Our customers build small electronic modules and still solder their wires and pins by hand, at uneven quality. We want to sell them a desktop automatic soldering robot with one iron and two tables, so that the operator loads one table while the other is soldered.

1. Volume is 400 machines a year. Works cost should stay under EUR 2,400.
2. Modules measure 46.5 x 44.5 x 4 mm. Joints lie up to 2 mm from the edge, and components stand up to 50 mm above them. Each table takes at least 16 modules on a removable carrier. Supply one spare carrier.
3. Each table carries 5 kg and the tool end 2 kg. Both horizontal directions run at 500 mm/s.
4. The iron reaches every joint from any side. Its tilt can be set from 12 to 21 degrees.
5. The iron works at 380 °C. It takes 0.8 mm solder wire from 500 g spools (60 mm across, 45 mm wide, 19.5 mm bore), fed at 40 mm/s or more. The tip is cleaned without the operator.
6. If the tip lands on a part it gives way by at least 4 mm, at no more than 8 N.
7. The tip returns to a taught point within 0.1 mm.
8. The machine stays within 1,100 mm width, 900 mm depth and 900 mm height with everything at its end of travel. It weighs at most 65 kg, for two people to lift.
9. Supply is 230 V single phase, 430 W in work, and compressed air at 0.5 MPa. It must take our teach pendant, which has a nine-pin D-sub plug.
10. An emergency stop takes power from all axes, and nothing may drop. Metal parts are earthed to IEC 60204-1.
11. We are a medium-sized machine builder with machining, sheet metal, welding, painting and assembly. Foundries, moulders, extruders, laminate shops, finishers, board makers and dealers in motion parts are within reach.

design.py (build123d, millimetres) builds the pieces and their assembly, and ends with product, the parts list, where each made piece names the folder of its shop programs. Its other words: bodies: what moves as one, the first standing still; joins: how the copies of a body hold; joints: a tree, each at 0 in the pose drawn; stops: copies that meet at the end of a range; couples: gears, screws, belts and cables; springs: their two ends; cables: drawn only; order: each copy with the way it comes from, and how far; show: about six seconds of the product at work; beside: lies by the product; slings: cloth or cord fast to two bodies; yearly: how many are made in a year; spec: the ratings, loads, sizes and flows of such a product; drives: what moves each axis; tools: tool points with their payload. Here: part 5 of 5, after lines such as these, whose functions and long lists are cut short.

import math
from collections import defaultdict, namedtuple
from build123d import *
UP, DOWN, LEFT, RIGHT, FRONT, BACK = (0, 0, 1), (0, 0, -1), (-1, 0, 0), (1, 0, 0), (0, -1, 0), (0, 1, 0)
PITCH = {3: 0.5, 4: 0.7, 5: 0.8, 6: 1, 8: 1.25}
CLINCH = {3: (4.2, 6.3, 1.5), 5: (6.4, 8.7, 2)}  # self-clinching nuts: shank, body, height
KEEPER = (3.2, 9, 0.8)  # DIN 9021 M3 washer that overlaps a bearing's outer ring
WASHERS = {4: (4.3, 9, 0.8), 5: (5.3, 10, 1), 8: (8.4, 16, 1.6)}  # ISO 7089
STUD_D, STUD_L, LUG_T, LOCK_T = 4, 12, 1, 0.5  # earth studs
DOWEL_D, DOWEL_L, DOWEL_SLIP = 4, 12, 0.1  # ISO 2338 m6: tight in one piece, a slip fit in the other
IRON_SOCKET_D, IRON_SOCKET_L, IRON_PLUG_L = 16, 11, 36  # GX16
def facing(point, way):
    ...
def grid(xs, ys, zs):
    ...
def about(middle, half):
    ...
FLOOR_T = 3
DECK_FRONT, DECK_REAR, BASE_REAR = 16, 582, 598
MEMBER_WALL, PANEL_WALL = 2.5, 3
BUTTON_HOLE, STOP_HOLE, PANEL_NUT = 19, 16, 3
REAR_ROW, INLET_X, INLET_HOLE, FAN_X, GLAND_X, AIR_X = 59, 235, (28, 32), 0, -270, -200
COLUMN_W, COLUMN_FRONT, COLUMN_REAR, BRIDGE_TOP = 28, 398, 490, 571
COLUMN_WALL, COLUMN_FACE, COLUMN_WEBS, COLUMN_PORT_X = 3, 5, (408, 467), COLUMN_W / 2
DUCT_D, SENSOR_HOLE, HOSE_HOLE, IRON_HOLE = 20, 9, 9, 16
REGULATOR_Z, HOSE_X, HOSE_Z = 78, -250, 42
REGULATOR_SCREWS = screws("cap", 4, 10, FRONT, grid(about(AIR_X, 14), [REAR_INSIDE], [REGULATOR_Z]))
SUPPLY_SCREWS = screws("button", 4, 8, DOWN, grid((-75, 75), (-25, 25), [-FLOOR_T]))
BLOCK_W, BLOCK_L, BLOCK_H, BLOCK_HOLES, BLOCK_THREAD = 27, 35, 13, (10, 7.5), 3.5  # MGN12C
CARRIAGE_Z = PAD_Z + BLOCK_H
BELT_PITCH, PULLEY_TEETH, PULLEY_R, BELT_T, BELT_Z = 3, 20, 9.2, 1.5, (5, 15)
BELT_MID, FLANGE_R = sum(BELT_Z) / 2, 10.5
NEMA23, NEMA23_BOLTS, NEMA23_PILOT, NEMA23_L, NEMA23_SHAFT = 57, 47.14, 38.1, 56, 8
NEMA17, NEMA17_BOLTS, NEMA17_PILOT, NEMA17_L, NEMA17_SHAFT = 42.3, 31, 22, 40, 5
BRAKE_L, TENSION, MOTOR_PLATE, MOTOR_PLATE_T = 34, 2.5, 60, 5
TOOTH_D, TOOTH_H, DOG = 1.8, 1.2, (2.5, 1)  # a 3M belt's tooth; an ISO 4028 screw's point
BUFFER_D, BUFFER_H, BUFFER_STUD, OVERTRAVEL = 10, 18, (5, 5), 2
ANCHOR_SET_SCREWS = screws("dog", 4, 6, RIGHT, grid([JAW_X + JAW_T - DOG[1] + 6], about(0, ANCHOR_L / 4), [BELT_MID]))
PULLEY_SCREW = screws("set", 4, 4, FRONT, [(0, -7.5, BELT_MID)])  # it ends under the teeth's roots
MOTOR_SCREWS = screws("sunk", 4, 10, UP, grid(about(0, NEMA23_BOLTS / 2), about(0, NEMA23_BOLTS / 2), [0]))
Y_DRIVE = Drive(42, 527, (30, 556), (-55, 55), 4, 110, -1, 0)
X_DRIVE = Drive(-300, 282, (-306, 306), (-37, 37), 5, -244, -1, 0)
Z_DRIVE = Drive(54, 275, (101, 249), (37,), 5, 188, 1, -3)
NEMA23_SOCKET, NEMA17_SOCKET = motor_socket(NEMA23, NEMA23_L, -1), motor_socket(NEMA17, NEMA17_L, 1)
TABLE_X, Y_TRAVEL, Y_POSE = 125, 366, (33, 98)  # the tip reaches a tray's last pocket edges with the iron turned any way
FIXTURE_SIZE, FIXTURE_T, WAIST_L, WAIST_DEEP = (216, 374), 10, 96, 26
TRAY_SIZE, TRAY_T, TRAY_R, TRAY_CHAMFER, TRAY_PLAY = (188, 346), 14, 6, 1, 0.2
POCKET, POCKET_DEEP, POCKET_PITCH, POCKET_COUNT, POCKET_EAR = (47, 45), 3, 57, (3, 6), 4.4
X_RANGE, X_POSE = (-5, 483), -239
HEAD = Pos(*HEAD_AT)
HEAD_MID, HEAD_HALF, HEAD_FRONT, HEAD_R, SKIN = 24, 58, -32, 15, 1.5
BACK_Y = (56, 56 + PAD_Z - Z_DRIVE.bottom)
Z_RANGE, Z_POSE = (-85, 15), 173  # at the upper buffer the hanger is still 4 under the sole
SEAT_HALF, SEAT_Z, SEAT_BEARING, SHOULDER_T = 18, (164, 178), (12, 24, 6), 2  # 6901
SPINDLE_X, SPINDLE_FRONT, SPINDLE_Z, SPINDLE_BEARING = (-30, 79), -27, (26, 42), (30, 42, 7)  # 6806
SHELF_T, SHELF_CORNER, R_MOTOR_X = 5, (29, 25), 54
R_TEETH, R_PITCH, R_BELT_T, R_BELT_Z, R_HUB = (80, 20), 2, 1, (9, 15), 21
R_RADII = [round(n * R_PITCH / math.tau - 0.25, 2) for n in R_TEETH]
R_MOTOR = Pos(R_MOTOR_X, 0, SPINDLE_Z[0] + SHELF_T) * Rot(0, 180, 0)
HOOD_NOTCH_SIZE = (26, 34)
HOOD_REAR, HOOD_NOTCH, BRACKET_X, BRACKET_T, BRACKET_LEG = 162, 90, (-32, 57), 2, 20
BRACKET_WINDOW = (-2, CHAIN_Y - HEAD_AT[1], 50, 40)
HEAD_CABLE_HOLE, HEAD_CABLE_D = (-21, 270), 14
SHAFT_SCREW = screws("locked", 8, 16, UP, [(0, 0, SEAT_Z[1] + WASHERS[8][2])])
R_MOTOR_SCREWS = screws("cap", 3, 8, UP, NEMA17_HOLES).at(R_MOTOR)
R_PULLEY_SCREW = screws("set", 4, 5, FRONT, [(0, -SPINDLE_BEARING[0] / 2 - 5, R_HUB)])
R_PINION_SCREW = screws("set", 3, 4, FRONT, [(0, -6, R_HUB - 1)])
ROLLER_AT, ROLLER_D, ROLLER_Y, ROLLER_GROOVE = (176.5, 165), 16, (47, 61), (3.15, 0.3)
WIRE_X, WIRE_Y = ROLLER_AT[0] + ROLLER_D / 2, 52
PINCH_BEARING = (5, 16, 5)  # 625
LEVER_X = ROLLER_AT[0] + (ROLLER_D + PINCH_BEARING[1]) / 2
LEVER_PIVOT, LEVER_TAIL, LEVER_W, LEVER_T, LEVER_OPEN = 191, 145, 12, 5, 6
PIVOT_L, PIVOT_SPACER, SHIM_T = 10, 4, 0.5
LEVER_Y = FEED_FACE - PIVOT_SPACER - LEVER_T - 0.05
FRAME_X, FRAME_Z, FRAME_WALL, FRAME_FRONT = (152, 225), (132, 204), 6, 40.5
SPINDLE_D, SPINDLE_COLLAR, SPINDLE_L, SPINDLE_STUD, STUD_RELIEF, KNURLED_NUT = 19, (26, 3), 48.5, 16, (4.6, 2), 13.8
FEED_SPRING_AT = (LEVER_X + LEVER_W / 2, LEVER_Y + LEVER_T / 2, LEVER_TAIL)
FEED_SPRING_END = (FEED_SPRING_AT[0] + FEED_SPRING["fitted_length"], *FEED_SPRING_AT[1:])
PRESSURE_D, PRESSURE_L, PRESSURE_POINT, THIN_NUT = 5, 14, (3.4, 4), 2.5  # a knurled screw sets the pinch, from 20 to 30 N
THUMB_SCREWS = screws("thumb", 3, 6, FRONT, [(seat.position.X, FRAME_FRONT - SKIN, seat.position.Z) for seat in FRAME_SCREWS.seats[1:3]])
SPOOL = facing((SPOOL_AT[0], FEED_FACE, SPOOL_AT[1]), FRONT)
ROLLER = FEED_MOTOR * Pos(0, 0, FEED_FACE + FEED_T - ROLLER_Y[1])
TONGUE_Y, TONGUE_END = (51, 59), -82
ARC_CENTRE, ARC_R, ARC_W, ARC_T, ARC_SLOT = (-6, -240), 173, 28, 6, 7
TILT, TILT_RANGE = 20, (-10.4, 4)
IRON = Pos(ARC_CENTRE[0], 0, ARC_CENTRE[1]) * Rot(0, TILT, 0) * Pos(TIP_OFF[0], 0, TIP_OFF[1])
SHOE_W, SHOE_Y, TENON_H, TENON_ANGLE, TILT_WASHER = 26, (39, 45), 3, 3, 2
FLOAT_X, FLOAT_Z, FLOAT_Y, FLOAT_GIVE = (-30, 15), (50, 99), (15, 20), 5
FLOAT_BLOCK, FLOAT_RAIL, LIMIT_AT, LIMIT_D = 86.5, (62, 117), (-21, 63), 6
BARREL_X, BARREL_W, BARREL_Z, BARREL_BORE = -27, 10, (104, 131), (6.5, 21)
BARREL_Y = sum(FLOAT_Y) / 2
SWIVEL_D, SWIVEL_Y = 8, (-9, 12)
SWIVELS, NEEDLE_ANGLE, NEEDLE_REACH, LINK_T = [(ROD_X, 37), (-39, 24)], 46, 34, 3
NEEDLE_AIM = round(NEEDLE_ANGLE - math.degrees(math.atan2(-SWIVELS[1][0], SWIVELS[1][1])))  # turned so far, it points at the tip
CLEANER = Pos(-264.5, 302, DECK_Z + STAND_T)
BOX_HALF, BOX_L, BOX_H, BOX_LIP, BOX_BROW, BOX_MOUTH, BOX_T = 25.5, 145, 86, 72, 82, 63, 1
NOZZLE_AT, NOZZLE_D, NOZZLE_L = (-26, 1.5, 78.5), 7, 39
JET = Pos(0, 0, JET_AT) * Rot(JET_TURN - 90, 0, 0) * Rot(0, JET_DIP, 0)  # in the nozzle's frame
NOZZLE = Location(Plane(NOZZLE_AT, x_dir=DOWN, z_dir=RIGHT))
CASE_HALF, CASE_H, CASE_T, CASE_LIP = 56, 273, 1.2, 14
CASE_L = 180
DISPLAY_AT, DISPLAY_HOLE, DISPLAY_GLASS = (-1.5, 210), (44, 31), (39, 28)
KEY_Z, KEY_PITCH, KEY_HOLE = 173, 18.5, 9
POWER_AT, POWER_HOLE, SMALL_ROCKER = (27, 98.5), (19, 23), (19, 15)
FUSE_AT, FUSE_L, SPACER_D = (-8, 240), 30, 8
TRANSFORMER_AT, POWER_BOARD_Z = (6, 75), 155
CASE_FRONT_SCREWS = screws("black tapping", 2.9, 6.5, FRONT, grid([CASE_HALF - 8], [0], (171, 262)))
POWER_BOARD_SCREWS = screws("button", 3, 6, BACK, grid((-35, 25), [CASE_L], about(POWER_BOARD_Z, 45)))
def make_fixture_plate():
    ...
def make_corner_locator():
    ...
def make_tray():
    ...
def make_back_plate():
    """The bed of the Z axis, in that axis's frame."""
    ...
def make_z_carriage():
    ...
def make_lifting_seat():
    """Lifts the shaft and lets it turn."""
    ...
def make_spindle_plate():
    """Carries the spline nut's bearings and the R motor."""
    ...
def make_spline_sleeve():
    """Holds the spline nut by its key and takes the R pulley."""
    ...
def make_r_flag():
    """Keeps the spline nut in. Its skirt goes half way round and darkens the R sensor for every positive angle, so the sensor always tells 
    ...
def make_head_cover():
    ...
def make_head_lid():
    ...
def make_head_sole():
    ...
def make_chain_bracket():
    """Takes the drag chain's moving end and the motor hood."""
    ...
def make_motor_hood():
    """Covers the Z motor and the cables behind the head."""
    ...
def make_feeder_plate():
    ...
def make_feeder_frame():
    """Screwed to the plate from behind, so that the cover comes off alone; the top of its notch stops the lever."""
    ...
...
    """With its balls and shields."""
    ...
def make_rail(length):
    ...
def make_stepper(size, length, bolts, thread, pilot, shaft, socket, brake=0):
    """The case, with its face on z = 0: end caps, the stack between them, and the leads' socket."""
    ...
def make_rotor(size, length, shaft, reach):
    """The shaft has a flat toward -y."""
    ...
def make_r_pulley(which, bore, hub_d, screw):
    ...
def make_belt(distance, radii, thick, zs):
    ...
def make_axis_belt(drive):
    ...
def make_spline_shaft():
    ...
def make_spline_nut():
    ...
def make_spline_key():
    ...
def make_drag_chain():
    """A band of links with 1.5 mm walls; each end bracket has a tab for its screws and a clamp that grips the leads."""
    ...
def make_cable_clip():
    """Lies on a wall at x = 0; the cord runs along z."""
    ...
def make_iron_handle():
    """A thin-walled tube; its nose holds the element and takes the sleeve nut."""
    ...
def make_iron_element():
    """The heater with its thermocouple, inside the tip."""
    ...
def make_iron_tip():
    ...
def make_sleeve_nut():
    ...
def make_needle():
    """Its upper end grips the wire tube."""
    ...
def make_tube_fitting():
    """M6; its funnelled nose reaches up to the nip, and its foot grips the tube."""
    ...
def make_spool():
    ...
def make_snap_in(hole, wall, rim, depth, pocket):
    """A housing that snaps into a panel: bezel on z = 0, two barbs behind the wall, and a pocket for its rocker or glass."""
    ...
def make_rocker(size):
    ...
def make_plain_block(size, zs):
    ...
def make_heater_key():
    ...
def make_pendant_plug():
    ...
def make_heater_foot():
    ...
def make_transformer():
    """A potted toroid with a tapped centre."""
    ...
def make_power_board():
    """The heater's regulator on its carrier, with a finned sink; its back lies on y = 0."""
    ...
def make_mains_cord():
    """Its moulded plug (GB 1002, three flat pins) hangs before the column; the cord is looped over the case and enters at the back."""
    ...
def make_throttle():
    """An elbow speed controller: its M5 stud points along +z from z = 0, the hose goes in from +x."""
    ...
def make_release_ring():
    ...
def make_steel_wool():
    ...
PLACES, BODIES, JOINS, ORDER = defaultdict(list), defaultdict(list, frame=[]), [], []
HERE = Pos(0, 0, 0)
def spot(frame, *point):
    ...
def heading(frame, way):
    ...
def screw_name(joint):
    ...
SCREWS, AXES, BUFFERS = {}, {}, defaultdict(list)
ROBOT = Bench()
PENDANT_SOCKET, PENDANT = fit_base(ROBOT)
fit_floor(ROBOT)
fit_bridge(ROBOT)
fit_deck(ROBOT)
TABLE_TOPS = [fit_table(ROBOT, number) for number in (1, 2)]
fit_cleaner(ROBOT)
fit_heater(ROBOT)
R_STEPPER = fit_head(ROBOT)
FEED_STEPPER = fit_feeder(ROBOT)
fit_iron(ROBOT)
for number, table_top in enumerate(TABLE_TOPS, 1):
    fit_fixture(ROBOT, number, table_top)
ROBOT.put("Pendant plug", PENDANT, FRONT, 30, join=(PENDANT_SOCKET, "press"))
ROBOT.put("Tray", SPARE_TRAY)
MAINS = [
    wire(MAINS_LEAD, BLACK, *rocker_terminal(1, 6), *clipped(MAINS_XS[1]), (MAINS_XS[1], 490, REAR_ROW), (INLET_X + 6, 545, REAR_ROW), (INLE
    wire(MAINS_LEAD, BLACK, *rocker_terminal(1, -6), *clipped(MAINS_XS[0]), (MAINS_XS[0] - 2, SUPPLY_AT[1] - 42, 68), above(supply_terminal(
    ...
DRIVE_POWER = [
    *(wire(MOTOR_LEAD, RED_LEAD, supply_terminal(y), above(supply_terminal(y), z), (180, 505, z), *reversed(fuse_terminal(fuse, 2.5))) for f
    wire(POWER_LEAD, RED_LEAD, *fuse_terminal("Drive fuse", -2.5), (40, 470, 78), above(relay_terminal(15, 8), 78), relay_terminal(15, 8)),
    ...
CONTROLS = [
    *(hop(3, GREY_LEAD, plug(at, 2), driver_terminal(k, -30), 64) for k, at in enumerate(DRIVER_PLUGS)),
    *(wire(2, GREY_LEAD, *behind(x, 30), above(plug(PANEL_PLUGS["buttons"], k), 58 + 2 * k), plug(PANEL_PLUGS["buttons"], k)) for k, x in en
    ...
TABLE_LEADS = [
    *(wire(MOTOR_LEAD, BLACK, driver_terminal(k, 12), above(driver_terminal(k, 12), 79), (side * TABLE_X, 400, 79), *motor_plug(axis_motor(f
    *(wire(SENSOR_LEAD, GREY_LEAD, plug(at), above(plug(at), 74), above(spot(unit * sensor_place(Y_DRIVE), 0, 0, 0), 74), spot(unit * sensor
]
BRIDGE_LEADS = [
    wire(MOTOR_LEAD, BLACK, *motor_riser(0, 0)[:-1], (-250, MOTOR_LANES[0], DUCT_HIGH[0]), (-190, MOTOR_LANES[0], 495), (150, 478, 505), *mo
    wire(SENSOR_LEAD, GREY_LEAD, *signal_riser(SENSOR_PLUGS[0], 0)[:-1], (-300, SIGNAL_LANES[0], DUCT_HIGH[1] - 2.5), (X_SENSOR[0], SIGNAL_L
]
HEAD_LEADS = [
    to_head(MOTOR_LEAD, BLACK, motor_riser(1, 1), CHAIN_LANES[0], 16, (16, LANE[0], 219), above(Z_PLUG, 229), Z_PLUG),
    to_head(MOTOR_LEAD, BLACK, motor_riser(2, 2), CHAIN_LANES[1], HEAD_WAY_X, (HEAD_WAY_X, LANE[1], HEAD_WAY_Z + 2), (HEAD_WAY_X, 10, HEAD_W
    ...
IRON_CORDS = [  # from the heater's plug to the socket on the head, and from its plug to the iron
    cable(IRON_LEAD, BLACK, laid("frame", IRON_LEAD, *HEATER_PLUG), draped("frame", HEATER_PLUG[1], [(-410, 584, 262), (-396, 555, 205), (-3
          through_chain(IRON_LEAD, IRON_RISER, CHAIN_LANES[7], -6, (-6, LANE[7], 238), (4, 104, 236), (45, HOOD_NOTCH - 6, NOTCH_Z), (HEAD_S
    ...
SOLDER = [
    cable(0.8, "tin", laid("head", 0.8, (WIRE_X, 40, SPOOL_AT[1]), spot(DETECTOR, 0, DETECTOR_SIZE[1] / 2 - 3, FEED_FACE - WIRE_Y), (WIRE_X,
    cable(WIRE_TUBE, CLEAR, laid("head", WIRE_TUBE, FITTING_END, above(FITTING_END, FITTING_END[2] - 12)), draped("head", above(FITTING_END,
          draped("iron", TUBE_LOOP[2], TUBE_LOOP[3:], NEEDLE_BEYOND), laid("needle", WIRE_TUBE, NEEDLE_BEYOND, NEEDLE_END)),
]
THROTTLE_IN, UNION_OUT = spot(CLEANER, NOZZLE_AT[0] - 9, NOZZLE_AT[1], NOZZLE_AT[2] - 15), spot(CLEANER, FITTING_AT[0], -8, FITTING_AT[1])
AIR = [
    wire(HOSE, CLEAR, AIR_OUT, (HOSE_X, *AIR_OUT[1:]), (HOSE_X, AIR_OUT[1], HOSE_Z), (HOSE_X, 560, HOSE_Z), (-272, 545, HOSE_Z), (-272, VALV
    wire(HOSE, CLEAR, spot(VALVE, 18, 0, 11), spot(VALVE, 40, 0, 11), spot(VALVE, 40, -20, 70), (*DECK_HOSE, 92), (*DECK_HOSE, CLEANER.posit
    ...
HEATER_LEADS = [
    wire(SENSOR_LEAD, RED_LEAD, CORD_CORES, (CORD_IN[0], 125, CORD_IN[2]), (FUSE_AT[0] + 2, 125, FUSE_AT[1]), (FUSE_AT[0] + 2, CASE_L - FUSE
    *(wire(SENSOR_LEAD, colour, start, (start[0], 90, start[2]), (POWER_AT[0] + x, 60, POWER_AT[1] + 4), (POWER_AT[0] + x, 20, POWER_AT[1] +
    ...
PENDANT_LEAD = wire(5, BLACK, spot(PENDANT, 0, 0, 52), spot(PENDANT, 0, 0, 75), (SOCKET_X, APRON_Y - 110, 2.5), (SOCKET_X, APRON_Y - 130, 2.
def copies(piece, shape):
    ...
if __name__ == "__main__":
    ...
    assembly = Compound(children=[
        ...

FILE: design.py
        *copies("Steel wool", make_steel_wool()),  # Steel wool
        *copies("Post holder", make_post_holder()),  # Post holder
        *copies("Nut M3", make_nut(3, 5.5, 2.4)),  # Nut M3
        *copies("Nozzle post", make_nozzle_post()),  # Nozzle post
        *copies("Cross clamp", make_cross_clamp()),  # Cross clamp
        *copies("Air nozzle", make_air_nozzle()),  # Air nozzle
        *copies("Air throttle", make_throttle()),  # Air throttle
        *copies("Throttle collet", make_release_ring()),  # Throttle collet
        *copies("Heater panel", make_heater_panel()),  # Heater panel
        *copies("Heater display", make_snap_in(DISPLAY_HOLE, CASE_T, (6, 10), 18, DISPLAY_GLASS)),  # Heater display
        *copies("Display glass", make_plain_block(DISPLAY_GLASS, (-2, 1.6))),  # Display glass
        *copies("Heater switch", make_snap_in(POWER_HOLE[::-1], CASE_T, (2, 2), 20, SMALL_ROCKER)),  # Heater switch
        *copies("Heater rocker", make_rocker(SMALL_ROCKER)),  # Heater rocker
        *copies("Heater key", make_heater_key()),  # Heater key
        *copies("Key nut", make_nut(KEY_HOLE, 11, PANEL_NUT)),  # Key nut
        *copies("Fuse holder", make_fuse_holder()),  # Fuse holder
        *copies("Iron socket", make_iron_socket()),  # Iron socket
        *copies("Socket nut", make_nut(IRON_SOCKET_D, 19, PANEL_NUT)),  # Socket nut
        *copies("Iron plug", make_iron_plug()),  # Iron plug
        *copies("Heater regulator", make_power_board()),  # Heater regulator
        *copies("Heater case", make_heater_case()),  # Heater case
        *copies("Clinch nut M5", make_clinch_nut(5)),  # Clinch nut M5
        *copies("Transformer", make_transformer()),  # Transformer
        *copies("Heater foot", make_heater_foot()),  # Heater foot
        *copies("Column spacer", make_ring(5.3, SPACER_D, COLUMN_W - COLUMN_FACE)),  # Column spacer
        *copies("Mains cord", make_mains_cord()),  # Mains cord
        *copies("Back plate", make_back_plate()),  # Back plate
        *copies("Head grommet", make_grommet(HEAD_CABLE_D, BACK_Y[1] - BACK_Y[0])),  # Head grommet
        *copies("Z rail", make_rail(Z_DRIVE.rail[1] - Z_DRIVE.rail[0])),  # Z rail
        *copies("Brake motor", make_stepper(NEMA23, NEMA23_L, NEMA23_BOLTS, MOTOR_SCREWS.d, NEMA23_PILOT, NEMA23_SHAFT, NEMA23_SOCKET, BRAKE_L)),  # Brake motor
        *copies("Brake motor rotor", make_rotor(NEMA23, NEMA23_L, NEMA23_SHAFT, 21)),  # Brake motor rotor
        *copies("Z belt", make_axis_belt(Z_DRIVE)),  # Z belt
        *copies("Lifting seat", make_lifting_seat()),  # Lifting seat
        *copies("Spline shaft", make_spline_shaft()),  # Spline shaft
        *copies("Bearing 6901 inner ring", make_inner_ring(SEAT_BEARING)),  # Bearing 6901 inner ring
        *copies("Bearing 6901 outer ring", make_outer_ring(SEAT_BEARING)),  # Bearing 6901 outer ring
        *copies("Keeper washer", make_ring(*KEEPER)),  # Keeper washer
        *copies("Z carriage", make_z_carriage()),  # Z carriage
        *copies("Spline sleeve", make_spline_sleeve()),  # Spline sleeve
        *copies("Spline nut", make_spline_nut()),  # Spline nut
        *copies("Spline key", make_spline_key()),  # Spline key
        *copies("R flag", make_r_flag()),  # R flag
        *copies("Spindle plate", make_spindle_plate()),  # Spindle plate
        *copies("Bearing 6806 inner ring", make_inner_ring(SPINDLE_BEARING)),  # Bearing 6806 inner ring
        *copies("Bearing 6806 outer ring", make_outer_ring(SPINDLE_BEARING)),  # Bearing 6806 outer ring
        *copies("Small motor", make_stepper(NEMA17, NEMA17_L, NEMA17_BOLTS, R_MOTOR_SCREWS.d, NEMA17_PILOT, NEMA17_SHAFT, NEMA17_SOCKET)),  # Small motor
        *copies("Small motor rotor", make_rotor(NEMA17, NEMA17_L, NEMA17_SHAFT, 24)),  # Small motor rotor
        *copies("Washer M8", make_ring(*WASHERS[8])),  # Washer M8
        *copies("Chain bracket", make_chain_bracket()),  # Chain bracket
        *copies("Bracket edging", make_edging(BRACKET_WINDOW[2:], BRACKET_T)),  # Bracket edging
        *copies("Clinch nut M3", make_clinch_nut(3)),  # Clinch nut M3
        *copies("R pulley", make_r_pulley(0, SPINDLE_BEARING[0], 40, R_PULLEY_SCREW)),  # R pulley
        *copies("R pinion", make_r_pulley(1, NEMA17_SHAFT, 15, R_PINION_SCREW)),  # R pinion
        *copies("R belt", make_belt(R_MOTOR_X, R_RADII, R_BELT_T, R_BELT_Z)),  # R belt
        *copies("Drag chain", make_drag_chain()),  # Drag chain
        *copies("Head sole", make_head_sole()),  # Head sole
        *copies("Head lid", make_head_lid()),  # Head lid
        *copies("Motor hood", make_motor_hood()),  # Motor hood
        *copies("Hood edging", make_edging(HOOD_NOTCH_SIZE, SKIN, half=True)),  # Hood edging
        *copies("Head cover", make_head_cover()),  # Head cover
        *copies("Cable clip", make_cable_clip()),  # Cable clip
        *copies("Feeder plate", make_feeder_plate()),  # Feeder plate
        *copies("Feed roller", make_feed_roller()),  # Feed roller
        *copies("Pinch lever", make_pinch_lever()),  # Pinch lever
        *copies("Shim", make_ring(5.05, 8, SHIM_T)),  # Shim
        *copies("Bearing 625 inner ring", make_inner_ring(PINCH_BEARING)),  # Bearing 625 inner ring
        *copies("Bearing 625 outer ring", make_outer_ring(PINCH_BEARING)),  # Bearing 625 outer ring
        *copies("Pivot screw", make_shoulder_screw(5, PIVOT_L, 5)),  # Pivot screw
        *copies("Pivot spacer", make_ring(5.1, 10, PIVOT_SPACER)),  # Pivot spacer
        *copies("Feeder frame", make_feeder_frame()),  # Feeder frame
        *copies("Wire guide", make_wire_guide()),  # Wire guide
        *copies("Pinch spring", make_pinch_spring()),  # Pinch spring
        *copies("Pressure screw", make_thumb_screw(PRESSURE_D, PRESSURE_L, PRESSURE_POINT)),  # Pressure screw
        *copies("Thin nut M5", make_nut(PRESSURE_D, 8, THIN_NUT)),  # Thin nut M5
        *copies("Tube fitting", make_tube_fitting()),  # Tube fitting
        *copies("Feeder cover", make_feeder_cover()),  # Feeder cover
        *copies("Thumb screw M3x6", make_thumb_screw(THUMB_SCREWS.d, THUMB_SCREWS.length)),  # Thumb screw M3x6
        *copies("Wire detector", make_wire_detector()),  # Wire detector
        *copies("Spool spindle", make_spool_spindle()),  # Spool spindle
        *copies("Solder spool", make_spool()),  # Solder spool
        *copies("Knurled nut", make_knurled_nut()),  # Knurled nut
        *copies("Needle collar", make_needle_collar()),  # Needle collar
        *copies("Needle rod", make_needle_rod()),  # Needle rod
        *copies("Swivel", make_swivel()),  # Swivel
        *copies("Needle link", make_needle_link()),  # Needle link
        *copies("Needle", make_needle()),  # Needle
        *copies("Iron handle", make_iron_handle()),  # Iron handle
        *copies("Iron element", make_iron_element()),  # Iron element
        *copies("Iron tip", make_iron_tip()),  # Iron tip
        *copies("Sleeve nut", make_sleeve_nut()),  # Sleeve nut
        *copies("Tilt shoe", make_tilt_shoe()),  # Tilt shoe
        *copies("Tilt plate", make_tilt_plate()),  # Tilt plate
        *copies("Float rail", make_rail(FLOAT_RAIL[1] - FLOAT_RAIL[0])),  # Float rail
        *copies("Float plate", make_float_plate()),  # Float plate
        *copies("Limit screw", make_shoulder_screw(LIMIT_D, 20, 6)),  # Limit screw
        *copies("Float spring", make_float_spring()),  # Float spring
        *copies("Spring barrel", make_spring_barrel()),  # Spring barrel
        *copies("Iron clamp", make_iron_clamp()),  # Iron clamp
        *copies("Hanger", make_hanger()),  # Hanger
        *copies("Tilt arc", make_tilt_arc()),  # Tilt arc
        *copies("Tilt washer", make_ring(5.3, 15, TILT_WASHER)),  # Tilt washer
        *copies("Fixture plate", make_fixture_plate()),  # Fixture plate
        *copies("Corner locator", make_corner_locator()),  # Corner locator
        *copies("Tray", make_tray()),  # Tray
        *copies("Pendant plug", make_pendant_plug()),  # Pendant plug
        *copies("Button screw M3x5", make_screw("button", 3, 5)),  # Button screw M3x5
        *copies("Button screw M3x6", make_screw("button", 3, 6)),  # Button screw M3x6
        *copies("Button screw M3x8", make_screw("button", 3, 8)),  # Button screw M3x8
        *copies("Button screw M3x10", make_screw("button", 3, 10)),  # Button screw M3x10
        *copies("Button screw M4x8", make_screw("button", 4, 8)),  # Button screw M4x8
        *copies("Button screw M4x10", make_screw("button", 4, 10)),  # Button screw M4x10
        *copies("Button screw M4x12", make_screw("button", 4, 12)),  # Button screw M4x12
        *copies("Button screw M4x16", make_screw("button", 4, 16)),  # Button screw M4x16
        *copies("Button screw M5x10", make_screw("button", 5, 10)),  # Button screw M5x10
        *copies("Button screw M5x12", make_screw("button", 5, 12)),  # Button screw M5x12
        *copies("Button screw M5x25", make_screw("button", 5, 25)),  # Button screw M5x25
        *copies("Button screw M5x35", make_screw("button", 5, 35)),  # Button screw M5x35
        *copies("Button screw with thread lock M5x20", make_screw("locked button", 5, 20)),  # Button screw with thread lock M5x20
        *copies("Cap screw M3x5", make_screw("cap", 3, 5)),  # Cap screw M3x5
        *copies("Cap screw M3x6", make_screw("cap", 3, 6)),  # Cap screw M3x6
        *copies("Cap screw M3x8", make_screw("cap", 3, 8)),  # Cap screw M3x8
        *copies("Cap screw M3x10", make_screw("cap", 3, 10)),  # Cap screw M3x10
        *copies("Cap screw M3x12", make_screw("cap", 3, 12)),  # Cap screw M3x12
        *copies("Cap screw M3x25", make_screw("cap", 3, 25)),  # Cap screw M3x25
        *copies("Cap screw M3x30", make_screw("cap", 3, 30)),  # Cap screw M3x30
        *copies("Cap screw M4x8", make_screw("cap", 4, 8)),  # Cap screw M4x8
        *copies("Cap screw M4x10", make_screw("cap", 4, 10)),  # Cap screw M4x10
        *copies("Cap screw M4x12", make_screw("cap", 4, 12)),  # Cap screw M4x12
        *copies("Cap screw M4x16", make_screw("cap", 4, 16)),  # Cap screw M4x16
        *copies("Cap screw M4x30", make_screw("cap", 4, 30)),  # Cap screw M4x30
        *copies("Cap screw M5x12", make_screw("cap", 5, 12)),  # Cap screw M5x12
        *copies("Cap screw M5x20", make_screw("cap", 5, 20)),  # Cap screw M5x20
        *copies("Cap screw M5x35", make_screw("cap", 5, 35)),  # Cap screw M5x35
        *copies("Cap screw M6x16", make_screw("cap", 6, 16)),  # Cap screw M6x16
        *copies("Cap screw M6x20", make_screw("cap", 6, 20)),  # Cap screw M6x20
        *copies("Cap screw M6x40", make_screw("cap", 6, 40)),  # Cap screw M6x40
        *copies("Dog point screw with thread lock M4x6", make_screw("dog", 4, 6)),  # Dog point screw with thread lock M4x6
        *copies("Cap screw with thread lock M4x8", make_screw("locked", 4, 8)),  # Cap screw with thread lock M4x8
        *copies("Cap screw with thread lock M5x10", make_screw("locked", 5, 10)),  # Cap screw with thread lock M5x10
        *copies("Cap screw with thread lock M8x16", make_screw("locked", 8, 16)),  # Cap screw with thread lock M8x16
        *copies("Pan screw M3x6", make_screw("pan", 3, 6)),  # Pan screw M3x6
        *copies("Pan screw M3x12", make_screw("pan", 3, 12)),  # Pan screw M3x12
        *copies("Pan screw M4x12", make_screw("pan", 4, 12)),  # Pan screw M4x12
        *copies("Set screw with thread lock M3x4", make_screw("set", 3, 4)),  # Set screw with thread lock M3x4
        *copies("Set screw with thread lock M3x5", make_screw("set", 3, 5)),  # Set screw with thread lock M3x5

        *copies("Set screw with thread lock M3x10", make_screw("set", 3, 10)),  # Set screw with thread lock M3x10
        *copies("Set screw with thread lock M4x4", make_screw("set", 4, 4)),  # Set screw with thread lock M4x4
        *copies("Set screw with thread lock M4x5", make_screw("set", 4, 5)),  # Set screw with thread lock M4x5
        *copies("Countersunk screw M3x8", make_screw("sunk", 3, 8)),  # Countersunk screw M3x8
        *copies("Countersunk screw M3x10", make_screw("sunk", 3, 10)),  # Countersunk screw M3x10
        *copies("Countersunk screw M4x10", make_screw("sunk", 4, 10)),  # Countersunk screw M4x10
        *copies("Countersunk screw M4x12", make_screw("sunk", 4, 12)),  # Countersunk screw M4x12
        *copies("Countersunk screw M4x16", make_screw("sunk", 4, 16)),  # Countersunk screw M4x16
        *copies("Tapping screw 2.9x6.5", make_screw("tapping", 2.9, 6.5)),  # Tapping screw 2.9x6.5
        *copies("Tapping screw 4.2x13", make_screw("tapping", 4.2, 13)),  # Tapping screw 4.2x13
        *copies("Black tapping screw 2.9x6.5", make_screw("black tapping", 2.9, 6.5)),  # Black tapping screw 2.9x6.5
    ])

# ================================================================ the product

EXTRUDED, PLATE, SHEET = "aluminium 6063-T6", "aluminium 6061-T6", "aluminium 5052-H32"
ANODISED, GREY = "anodised aluminium", "#c6cacb paint"
MADE = {  # material and finish: pieces
    (EXTRUDED, ANODISED): ["Side member", "Cross member", "Fascia", "Rear member", "Left column", "Right column", "Beam", "Beam cover", "Y bed", "Y cover"],
    (PLATE, ANODISED): ["Side plate", "Deck", "Column cap", "X carriage", "Motor plate", "Belt anchor", "Y end plate", "Y carriage", "Table plate", "Back plate", "Z carriage", "Lifting seat",
                        "Spindle plate", "R flag", "Feeder plate", "Feeder frame", "Pinch lever", "Spool spindle", "Hanger", "Tilt arc", "Tilt shoe", "Tilt plate", "Spring barrel", "Float plate",
                        "Iron clamp", "Needle link", "Cleaner stand", "Post holder", "Cross clamp"],
    (SHEET, GREY): ["Beam hatch", "Head cover", "Head lid", "Head sole", "Motor hood", "Feeder cover"],
    ("galvanised steel DX51D", "zinc steel"): ["Floor", "Chain bracket"],
    ("stainless steel 304", "stainless steel"): ["Home flag", "Belt jaw", "Cleaner drawer"],
    ("stainless steel 303", "stainless steel"): ["Spline sleeve", "Needle collar", "Needle rod", "Swivel", "Nozzle post", "Air nozzle"],
    ("steel C45", "blackened steel"): ["Feed roller"],
    ("spring steel", "steel"): ["Pinch spring", "Float spring"],
    ("steel DC01", "black paint"): ["Cleaner pan", "Cleaner hood", "Cleaner side", "Cleaner baffle", "Cleaner shelf"],
    ("steel DC01", GREY): ["Heater case"],
    ("steel DC01", "#14478f paint"): ["Heater panel"],
    ("phenolic laminate", "#7d2a22 plastic"): ["Fixture plate", "Corner locator"],
    ("phenolic laminate", "#c85f32 plastic"): ["Tray"],
    ("FR4", "green"): ["Controller board"],
}


def thread(male, d, seat, start, end, pitch=None):
    """Along a seat's axis, from start to end above it."""
    return {"male": male, "d": d, "pitch": pitch or PITCH[d], "from": spot(seat, 0, 0, start), "to": spot(seat, 0, 0, end)}


def inside(d, seats, start, end, pitch=None):
    return [thread(False, d, seat, start, end, pitch) for seat in seats]


def outside(d, start, end, pitch=None):
    return [thread(True, d, HERE, start, end, pitch)]


def bought(name, finish, material=None, grams=None, threads=None, **more):
    piece = {"bought": name, "finish": finish, "material": material, "grams": grams, "threads": threads, **more}
    return {word: value for word, value in piece.items() if value}


def stepper(piece, name, grams, d, bolts):
    seats = [Pos(*at) for at in grid(about(0, bolts / 2), about(0, bolts / 2), [0])]
    return {piece: bought(name, "black paint", "steel", grams[0], inside(d, seats, 0, -5.5)), f"{piece} rotor": bought(name, "steel", "steel", grams[1])}


def switch(piece, rocker, name, colour):
    return {piece: bought(name, "black plastic", "PA6", 9), rocker: bought(name, f"{colour} plastic", "PC", 2)}


def panel_nut(d, pitch):
    return bought(f"panel nut M{d} x {pitch}", "nickel", "brass", threads=inside(d, [HERE], 0, PANEL_NUT, pitch))


def rail(drive):
    return bought(f"profile rail MGN12, {drive[1] - drive[0]:g} long", "steel", "bearing steel")


def belt(drive):
    return bought(f"toothed belt 3M (3 mm pitch), 10 wide, steel cord, {2 * (drive.motor - drive.idler) + PULLEY_TEETH * BELT_PITCH} long", "black rubber", "TPU")


STOP_BUTTON, KEYPAD = "emergency stop button 16 mm, 2 NC, 5 A", "program selector, membrane keypad with 3 digits"
SOLDERING_IRON = "soldering iron with ceramic heating element 36 V 150 W and thermocouple"
IDLER = "toothed idler pulley 3M, 20 teeth, with two ball bearings, bore 5"
DISPLAY, THROTTLE = "temperature display, 3 digits, 12 V", "elbow speed controller M5, 4 mm hose"
BOUGHT = {
    **{name: bought(f"{SCREW_NAMES[joint.kind][1]}{joint.d}x{joint.length}", "stainless steel") for name, joint in SCREWS.items()},
    screw_name(ANCHOR_SET_SCREWS): bought("set screw ISO 4028 M4 x 6, dog point", "stainless steel", "stainless steel", threads=outside(4, 0, DOG[1] - ANCHOR_SET_SCREWS.length)),
    screw_name(THUMB_SCREWS): bought("knurled thumb screw DIN 653 M3 x 6", "stainless steel", "stainless steel", threads=outside(THUMB_SCREWS.d, 0, -THUMB_SCREWS.length)),
    screw_name(CASE_FRONT_SCREWS): bought("TAPPING 2.9x6.5", "blackened steel"),
    "Pressure screw": bought("knurled thrust screw M5 x 14 with dog point", "stainless steel", "stainless steel", threads=outside(PRESSURE_D, 0, -PRESSURE_L)),
    **{f"Washer M{d}": {"bought": f"ISO7089 M{d}"} for d in WASHERS},
    **{f"Nut M{d}": {"bought": f"ISO4032 M{d}"} for d in (3, 4, 6, 8)},
    **{f"Clinch nut M{d}": {"bought": f"CLINCH M{d}"} for d in CLINCH},
    **{name: {"bought": standard} for name, standard in (("Lock nut M5", "ISO7040 M5"), ("Thin nut M5", "ISO4035 M5"), ("Standoff", "STANDOFF M3x8"), ("Earth stud", f"STUD M{STUD_D}x{STUD_L}"),
                                                        ("Knurled nut", "DIN466 M6"), ("Cable gland", "GLAND M12"), ("Heater foot", "FOOT 12x6"), ("Dowel", f"ISO2338 {DOWEL_D}x{DOWEL_L}"))},
    **{f"Bearing {number} {ring} ring": {"bought": f"BEARING {number}"} for number in (625, 6901) for ring in ("inner", "outer")},
    **{f"Bearing 6806 {ring} ring": bought("ball bearing 6806-2Z, 30 x 42 x 7", "steel", "bearing steel", grams) for ring, grams in (("inner", 9), ("outer", 17))},
    "T-nut": bought("T-slot nut M5, slot 8", "zinc steel", "steel", threads=inside(5, [HERE], 1.5, -4.5)),
    "Column spacer": bought("spacer sleeve 8 x 5.3 x 23", "zinc steel", "steel"),
    "Keeper washer": bought("wide washer DIN 9021 M3", "stainless steel", "stainless steel"),
    "Toothed washer": bought("toothed lock washer DIN 6798 M4", "zinc steel", "steel"),
    **{name: bought(f"rubber cable grommet for a hole of {hole}", "black rubber", "rubber CR")
       for name, hole in (("Deck grommet", SENSOR_HOLE), ("Hose grommet", HOSE_HOLE), ("Column grommet", IRON_HOLE), ("Head grommet", HEAD_CABLE_D),
                          ("Cable bush", DUCT_D), ("Long cable bush", DUCT_D))},
    "Shim": bought("shim ring DIN 988 5 x 8 x 0.5", "steel", "steel"),
    **{f"{place} edging": bought("rubber edge strip, self-adhesive, cut to length", "black rubber", "rubber EPDM") for place in ("Beam", "Bracket", "Hood")},
    "Pivot spacer": bought("spacer sleeve 10 x 5.1 x 4", "brass", "brass"),
    "Wire guide": bought("PTFE wire guide tube 4 x 1.5 x 33 with collar", "white plastic", "PTFE"),
    "Wire detector": bought("inductive ring sensor for wire from 0.5, bore 2, 24 V NPN", "black plastic", "PBT-GF30", 8),
    "Tilt washer": bought("heavy washer DIN 7349 M5", "stainless steel", "stainless steel"),
    "Pivot screw": bought("shoulder screw 5 x 10, M4 x 5, class 12.9", "blackened steel", "steel", threads=outside(4, 0, -5)),
    "Limit screw": bought("shoulder screw 6 x 20, M5 x 6, class 12.9", "nickel", "steel", threads=outside(5, 0, -6)),
    "Foot": bought("rubber machine foot 50 x 20, M8 stud", "black rubber", "rubber NR", 55, outside(8, 0, 12)),
    "Bumper": bought("self-adhesive urethane bumper 24 x 7 x 10, 90 Shore A", "black rubber", "TPU"),
    "Buffer": bought("steel stop pin 10 x 18 with urethane buffer sleeve, M5", "black rubber", "steel", 6, outside(BUFFER_STUD[0], 0, 0.3 - BUFFER_STUD[1])),
    **{f"{axis} rail": rail(ends) for axis, ends in (("X", X_DRIVE.rail), ("Y", Y_DRIVE.rail), ("Z", Z_DRIVE.rail), ("Float", FLOAT_RAIL))},
    "Rail block": bought("rail block MGN12C", "steel", "bearing steel", 34, inside(3, [Pos(*at) for at in grid(about(0, BLOCK_HOLES[0]), about(0, BLOCK_HOLES[1]), [BLOCK_H])], 0, -BLOCK_THREAD)),
    **stepper("Axis motor", "stepper motor NEMA 23 x 56, 1.2 N m, 2.8 A", (520, 180), MOTOR_SCREWS.d, NEMA23_BOLTS),
    **stepper("Brake motor", "stepper motor NEMA 23 x 56, 1.2 N m, 2.8 A, with 24 V brake 1 N m", (820, 180), MOTOR_SCREWS.d, NEMA23_BOLTS),
    **stepper("Small motor", "stepper motor NEMA 17 x 40, 0.45 N m, 1.5 A", (215, 65), R_MOTOR_SCREWS.d, NEMA17_BOLTS),
    "Motor plug": bought("keyed crimp plug XH, 4 poles, 3 A", "white plastic", "PA6"),
    "Idler": bought(IDLER, "aluminium", "aluminium", 6),
    "Idler hub": bought(IDLER, "steel", "bearing steel", 3),
    "Pulley": bought("toothed pulley 3M, 20 teeth, bore 8", "aluminium", "aluminium", threads=inside(4, PULLEY_SCREW.seats, 0.5, -3.5)),
    "R pulley": bought("toothed pulley GT2, 80 teeth, bore 30", "aluminium", "aluminium", threads=inside(4, R_PULLEY_SCREW.seats, 0.5, -4.5)),
    "R pinion": bought("toothed pulley GT2, 20 teeth, bore 5", "aluminium", "aluminium", threads=inside(3, R_PINION_SCREW.seats, 1, -3.5)),
    **{f"{axis} belt": belt(drive) for axis, drive in (("X", X_DRIVE), ("Y", Y_DRIVE), ("Z", Z_DRIVE))},
    "R belt": bought("toothed belt GT2, 6 wide, endless, 216 long", "black rubber", "rubber CR"),
    "Photo sensor": bought("slotted photoelectric home sensor, 24 V NPN", "black plastic", "PC", 2),
    "Spline shaft": bought("ball spline shaft LBS15, ends finished by its maker", "steel", "bearing steel", threads=inside(8, SHAFT_SCREW.seats, -1.9, -18.5)),
    "Spline nut": bought("ball spline nut LBS15", "steel", "bearing steel", 60),
    "Spline key": bought("parallel key 3.5 x 3.5 x 20 of the LBS15 nut", "steel", "steel"),
    "Drag chain": bought("drag chain 15 x 39, R40, with strain relief at both ends", "black plastic", "PA6", flexible=True),
    "Cable clip": bought("cable clip for 5 mm", "black plastic", "PA6"),
    "Iron socket": bought("panel socket GX16, 5 pins, 5 A", "nickel", "zinc", 10, outside(IRON_SOCKET_D, 0, -IRON_SOCKET_L, 1) + outside(IRON_SOCKET_D, 1.5, 7.5, 1)),
    "Iron plug": bought("plug GX16 with ring nut, 5 pins, 5 A", "nickel", "zinc", 18, inside(IRON_SOCKET_D, [HERE], 2, 7.5, 1)),
    "Socket nut": panel_nut(IRON_SOCKET_D, 1),
    "Iron handle": bought(SOLDERING_IRON, "stainless steel", "stainless steel", 75, outside(12, 42, 50, 0.75)),
    "Iron element": bought(SOLDERING_IRON, "white", "ceramic", 8),
    "Iron tip": bought("soldering tip, iron-plated copper, 1.6 chisel", "#4a4542 paint", "copper"),
    "Sleeve nut": bought("sleeve nut of the iron, M12 x 0.75", "#5c5550 paint", "stainless steel", threads=inside(12, [HERE], 49.5, 41, 0.75)),
    "Needle": bought("wire feed needle for 1.0 wire", "stainless steel", "stainless steel"),
    "Tube fitting": bought("wire guide fitting M6 for 3 mm tube", "brass", "brass", threads=outside(6, 0, FRAME_WALL)),
    "Solder spool": bought("spool of solder wire 0.8, 500 g", "tin", "tin", 520),
    "Push button": bought("push button 19 mm, stainless, 1 NO, 24 V", "stainless steel", "stainless steel", 22, outside(BUTTON_HOLE, 0, -20, 1)),
    "Button nut": panel_nut(BUTTON_HOLE, 1),
    "Stop switch": bought(STOP_BUTTON, "black plastic", "PA6", 14, outside(STOP_HOLE, 0, -16, 1)),
    "Stop mushroom": bought(STOP_BUTTON, "#c8202a plastic", "PA6", 5),
    "Stop legend": bought("emergency stop legend disc 36", "#f0c419 plastic", "ABS"),
    "Stop nut": panel_nut(STOP_HOLE, 1),
    "Keypad": bought(KEYPAD, "#8794a0 plastic", "PC", 40),
    "Keypad display": bought(KEYPAD, "#3a3f44 plastic", "PC", 1),
    **switch("Green switch", "Green rocker", "rocker switch KCD4, 2 poles, 16 A 250 V, green", "#12805a"),
    **switch("Red switch", "Red rocker", "rocker switch KCD4, 2 poles, 16 A 250 V, red", "#c8202a"),
    **switch("Heater switch", "Heater rocker", "rocker switch KCD2, 2 poles, 6 A 250 V, red", "#b01c28"),
    "Pendant socket": bought("D-sub socket DE-9", "zinc steel", "steel", 8),
    "Pendant plug": bought("D-sub plug DE-9 of the teach pendant's lead", "black plastic", "PVC", 25),
    "Mains inlet": bought("mains inlet IEC C14 with fuse T 3.15 A", "black plastic", "PA6 V0", 25),
    "Fan": bought("fan 50 x 20, 24 V 2 W", "black plastic", "PBT-GF30", 35),
    "Gland nut": panel_nut(12, 1.5),
    "Air regulator": bought("air filter regulator with gauge, 0.05 to 0.8 MPa", "#3b3e42 paint", "aluminium", 220,
                            inside(4, REGULATOR_SCREWS.at(Pos(-AIR_X, -BASE_REAR, -REGULATOR_Z)).seats, -PANEL_WALL, -11.4)),
    "Air valve": bought("solenoid air valve 2/2, 24 V 3 W", "aluminium", "aluminium", 90),
    "Power supply": bought("power supply 230 V to 24 V, 14.6 A, 350 W", "zinc steel", "aluminium", 760, inside(4, SUPPLY_SCREWS.seats, -FLOOR_T, -9.4)),
    "Stepper driver": bought("stepper driver DM542, 24 V, 4.2 A", "black paint", "aluminium", 280),
    "Stop relay": bought("power relay, 2 poles, 30 A 250 V, coil 24 V with diode", "black plastic", "PBT-GF30", 80),
    "Terminal block": bought("distribution terminal block, 2 x 8 ways, 25 A", "black plastic", "PA6 V0", 45),
    "Earth terminal": bought("ring terminal M4", "tin", "copper"),
    "Bulkhead union": bought("push-in bulkhead union M10 x 1, 4 mm hose", "nickel", "brass", threads=outside(10, 0, -12, 1)),
    "Union nut": panel_nut(10, 1),
    "Air throttle": bought(THROTTLE, "#2a2c30 plastic", "brass", 9, outside(5, 0, 4)),
    "Throttle collet": bought(THROTTLE, "#1d46b8 plastic", "acetal"),
    "Steel wool": bought("pad of steel wool", "steel", grams=12),
    "Heater display": bought(DISPLAY, "#3f6f9c plastic", "ABS", 25),
    "Display glass": bought(DISPLAY, "#3e4f4c plastic", "PC", 3),
    "Heater key": bought("push key 9 mm, yellow, 1 NO", "#e3c53c plastic", "ABS", threads=outside(KEY_HOLE, 0, -12, 0.75)),
    "Key nut": panel_nut(KEY_HOLE, 0.75),
    **{name: bought(f"panel fuse holder 5 x 20, M12, with fuse T {amps} A", "black plastic", "PA6 V0", 8, outside(12, 0, -10, 1.5))
       for name, amps in (("Fuse holder", 1.6), ("Drive fuse", 10), ("Control fuse", 2), ("Brake fuse", 1))},
    "Transformer": bought("toroidal transformer 230 V to 36 V, 160 VA, with thermal fuse", "black plastic", "copper", 1550, inside(5, [HERE], 0, 12.4)),
    "Heater regulator": bought("heater regulator module 36 V 150 W, thermocouple input, with cut-out", "aluminium", "aluminium", 180,
                               inside(3, POWER_BOARD_SCREWS.at(Pos(0, CASE_T - CASE_L, -POWER_BOARD_Z)).seats, -CASE_T, -7)),
    "Mains cord": bought("rubber mains cord 3 x 0.75 with moulded plug, 10 A", "black rubber", "rubber CR"),
}


def hinge(name, on, frame, moves=None, **more):
    """About a frame's z axis."""
    return {"name": name, "type": "hinge", "on": on, "moves": moves or name, "at": spot(frame, 0, 0, 0), "axis": heading(frame, UP), **more}


def slide(name, on, moves, frame, way, travel, **more):
    return {"name": name, "type": "slide", "on": on, "moves": moves, "at": spot(frame, 0, 0, 0), "axis": heading(frame, way), "range": list(travel), **more}


POSES = {"Y1": Y_DRIVE.home + Y_POSE[0], "Y2": Y_DRIVE.home + Y_POSE[1], "X": X_POSE, "Z": Z_POSE}
TRAVELS = {"Y1": (-Y_POSE[0], Y_TRAVEL - Y_POSE[0]), "Y2": (-Y_POSE[1], Y_TRAVEL - Y_POSE[1]), "X": X_RANGE, "Z": Z_RANGE}
RANGES = {name: (low - OVERTRAVEL, high + OVERTRAVEL) for name, (low, high) in TRAVELS.items()}  # from buffer to buffer
CARRIAGES = {"Y1": "Y carriage-1", "Y2": "Y carriage-2", "X": "X carriage-1", "Z": "Z carriage-1"}
TIP = HEAD * IRON
# The axes home in the order Z (up), R, X, Y. R's sensor is dark on one side of 0 and light on the other, so R turns straight back to 0 and never through its ends.
# Left of X = 25 the controller keeps R within 85 degrees of 0, where arc and handle are clear of column, heater and mains cord; R's way home then stays clear too.
CLEAR_OF_CLEANER = {"after": {"X": round(-TIP.position.X)}}  # Z and R have their whole ranges once the head has left the cleaner and the column
JOINTS = [
    *(slide(name, axis.on, axis.moves, axis.frame * Pos(0, POSES[name], CARRIAGE_Z), BACK, RANGES[name], **(CLEAR_OF_CLEANER if name == "Z" else {})) for name, axis in AXES.items()),
    hinge("R", "lift", HEAD * Pos(0, 0, sum(SEAT_Z) / 2), "shaft", range=[-180, 180], **CLEAR_OF_CLEANER),  # the controller sets these ends, for the sake of cord and tube; there is no hard stop
    hinge("tilt", "shaft", HEAD * facing((ARC_CENTRE[0], TONGUE_Y[0], ARC_CENTRE[1]), BACK), range=list(TILT_RANGE), holds_by=["Tilt shoe-1", "Tilt arc-1"]),  # set by hand
    slide("float", "tilt", "iron", TIP * Pos(0, FLOAT_Y[1], FLOAT_BLOCK), UP, (0, FLOAT_GIVE)),
    hinge("needle aim", "iron", TIP * facing((SWIVELS[1][0], SWIVEL_Y[1], SWIVELS[1][1]), BACK), "needle", range=[-24, 220], holds_by=["Swivel-2", "Needle link-1"]),  # set by hand
    hinge("feed", "head", HEAD * ROLLER, "feed roller"),
    hinge("pinch lever", "head", HEAD * facing((LEVER_X, LEVER_Y, LEVER_PIVOT), FRONT), range=[0, LEVER_OPEN]),
    hinge("pinch roller", "pinch lever", HEAD * facing((LEVER_X, WIRE_Y, ROLLER_AT[1]), FRONT)),
    hinge("spool", "head", HEAD * SPOOL * Pos(0, 0, SPINDLE_L / 2)),
    hinge("sleeve", "head", HEAD * Pos(0, 0, sum(SPINDLE_Z) / 2)),
    hinge("R rotor", "head", HEAD * R_MOTOR),
    *(hinge(f"{name} {wheel}", axis.on, axis.frame * Pos(0, y, BELT_MID)) for name, axis in AXES.items() for wheel, y in (("rotor", axis.drive.motor), ("idler", axis.drive.idler))),
]
TURN_PER_MM = 360 / (PULLEY_TEETH * BELT_PITCH)
COUPLES = [
    *({"follows": f"{name} rotor", "drive": name, "ratio": TURN_PER_MM, "between": [axis.anchor, axis.pulley], "belt": axis.belt} for name, axis in AXES.items()),
    *({"follows": f"{name} idler", "drive": f"{name} rotor", "between": [axis.idler, axis.pulley], "belt": axis.belt} for name, axis in AXES.items()),
    {"follows": "sleeve", "drive": "R", "ratio": 1, "between": ["Spline nut-1", "Spline shaft-1"]},
    {"follows": "R rotor", "drive": "sleeve", "between": ["R pinion-1", "R pulley-1"], "belt": "R belt-1"},
    {"follows": "pinch roller", "drive": "feed", "between": ["Bearing 625 outer ring-1", "Feed roller-1"], "friction": True},  # through the wire between them
]


def joint_at(table, column, row, turn):
    """Where X, a table and R stand to solder in a pocket; the pockets count from the front left."""
    x, y, _ = spot(TABLE_TOPS[table - 1], (column - 1) * POCKET_PITCH, (row - 2.5) * POCKET_PITCH, 0)
    tip = (HEAD * Rot(0, 0, turn) * IRON).position
    return {"X": round(x - tip.X), f"Y{table}": round(tip.Y - y), "R": turn}


def solder(feed):
    """Down to the work, which stands 1 mm above its pocket, and feed the wire."""
    return [{"move": {"Z": DIP}, "seconds": 0.4}, {"move": {"feed": feed}, "seconds": 0.3}]


DIP, BLOW = round(TABLE_TOPS[0].position.Z + FIXTURE_T + TRAY_T - TIP.position.Z) + 1, round(CLEANER.position.Z + BOX_LIP - TIP.position.Z) - 1
SHOW = [{"move": {**joint_at(1, 1, 2, -60), "needle aim": NEEDLE_AIM}, "seconds": 0.8}, *solder(60), {"move": {"Z": DIP + 25}, "seconds": 0.2},
        {"move": joint_at(1, 2, 0, 0), "seconds": 0.5}, *solder(120), {"move": {"Z": 0}, "seconds": 0.3},
        {"move": {**joint_at(2, 2, 1, 120), "Y1": 0}, "seconds": 0.9}, *solder(180), {"move": {"Z": 0}, "seconds": 0.3},
        {"move": {"X": X_RANGE[0], "Y2": 0, "R": 0}, "seconds": 1.1}, {"move": {"Z": BLOW}, "seconds": 0.4}, {"move": {"Z": 0}, "seconds": 0.4}]

product = {
    "name": "Desktop soldering robot with two tables",
    "yearly": 400,
    "pieces": {**{name: {"folder": name.lower().replace(" ", "_"), "material": material, "finish": finish} for (material, finish), names in MADE.items() for name in names}, **BOUGHT},
    "bodies": dict(BODIES),
    "joins": JOINS,
    "joints": JOINTS,
    "couples": COUPLES,
    "stops": [*({"joint": name, "at": at, "between": [CARRIAGES[name], buffer]} for name in AXES for at, buffer in zip(RANGES[name], BUFFERS[name])),
              *({"joint": "float", "at": at, "between": ["Float plate-1", "Limit screw-1"]} for at in (0, FLOAT_GIVE)),
              {"joint": "pinch lever", "at": LEVER_OPEN, "between": ["Pinch lever-1", "Feeder frame-1"]},
              {"joint": "pinch lever", "at": 0, "between": ["Bearing 625 outer ring-1", "Feed roller-1"]}],
    "springs": [{"copy": "Float spring-1", "from": ["iron", spot(TIP, BARREL_X, BARREL_Y, FLOAT_Z[1])], "to": ["tilt", spot(TIP, BARREL_X, BARREL_Y, BARREL_Z[0] + BARREL_BORE[1])]},
                {"copy": "Pinch spring-1", "from": ["pinch lever", spot(HEAD, *FEED_SPRING_AT)], "to": ["head", spot(HEAD, *FEED_SPRING_END)]}],
    "slings": [["Drag chain-1", "frame", "head"]],  # the chain rolls between beam and head
    "drives": [*({"joint": name, "by": axis.motor, "rated": 75, "peak": 120, "speed": 250 if name == "Z" else 500, "brake": name == "Z"} for name, axis in AXES.items()),
               {"joint": "R", "by": R_STEPPER, "rated": 1.1, "peak": 1.7, "speed": 600},
               {"joint": "feed", "by": FEED_STEPPER, "rated": 0.3, "peak": 0.45, "speed": 360}],
    "tools": [{"on": "Iron tip-1", "at": spot(TIP, 0, 0, 0), "payload_kg": 2},
              *({"on": f"Tray-{number}", "at": spot(top, 0, 0, FIXTURE_T + TRAY_T), "payload_kg": 5} for number, top in enumerate(TABLE_TOPS, 1))],
    # 230 V, 1.6 A: fused inlet, red rocker (both poles), supply, in 0.75 mm2 clipped to the floor. Earth goes to the rear member's stud and on to those of floor, fascia and deck, and to the supply;
    # toothed washers bond the side plates, and a lead from the beam through the chain bonds the head.
    # 24 V, 14.6 A from the supply, in 2.5 mm2 to the fuses at the back. Drive fuse, 10 A: 9 A at peak in 1.5 mm2 through the stop relay to the terminal block, and from it 1 mm2 to each driver.
    # Control fuse, 2 A: 1.5 A to the controller board, and the relay's coil. Brake fuse, 1 A: from the terminal block to the board's brake circuit. Both feed 0.34 mm2.
    # The relay's coil is fed through the green rocker and the stop button's first contact, so the stop cuts all drives; its second contact goes to the board's stop input.
    # 5 V, 1 A and 3.3 V, 0.2 A are made on the board, for the processor, the step and direction lines, keypad and pendant.
    # Drivers 1 to 6: X, Z, R and feed motors by four-core leads with keyed plugs up the left column (Z, R and feed on through the drag chain), Y1 and Y2 motors in the base. The steppers have no encoders.
    # Sensor inputs 1 to 6, 24 V: X home, Z home, R home and wire-out by the same ways, Y1 and Y2 home through the deck. Six button inputs; one more tells whether the drives have power.
    # Switched 24 V outputs: air valve (0.13 A), fan (0.08 A), Z brake (0.3 A, through the chain). The brake is fed from behind the relay, so it shuts whenever the drives lose power.
    # The coil of the heater's relay (0.1 A) hangs on the same feed, through the board's copper, two cores of the signal lead and the regulator's terminals, so the stop cuts the heater too.
    # The board's plugs: supply Micro-Fit 2 (5 A); brake feed VH 2 (10 A); brake PH 2 and stop PH 3 (2 A, on 0.22 mm2); valve and fan XH 2, sensors XH 3, drivers, pendant and keypad XH 4, heater and buttons XH 7 (3 A).
    # The heater has its own 230 V cord, fuse, rocker, relay, transformer and two earth studs: 36 V, 4.2 A from its regulator to the iron, with thermocouple and tip earth in one cord through the chain,
    # which is plugged in at the heater's back; the iron's own cord plugs in on the head. A signal lead joins the heater to the board.
    "cables": [*MAINS, *DRIVE_POWER, *CONTROLS, *TABLE_LEADS, *BRIDGE_LEADS, *HEAD_LEADS, *IRON_CORDS, *SOLDER, *AIR, *HEATER_LEADS, PENDANT_LEAD],
    "order": ORDER,
    "beside": ["Tray-3"],
    "show": SHOW,
    "spec": {"grams": 58000, "volts": 230, "watts": 430,  # mass and power
             "hot": {"Iron element-1": 380},
             "flows": [{"of": "air", "bar": 5, "in": THROTTLE_IN, "out": spot(CLEANER * NOZZLE * JET, 0, 0, NOZZLE_D / 2 - 0.5), "bore": 1.5}]},
}
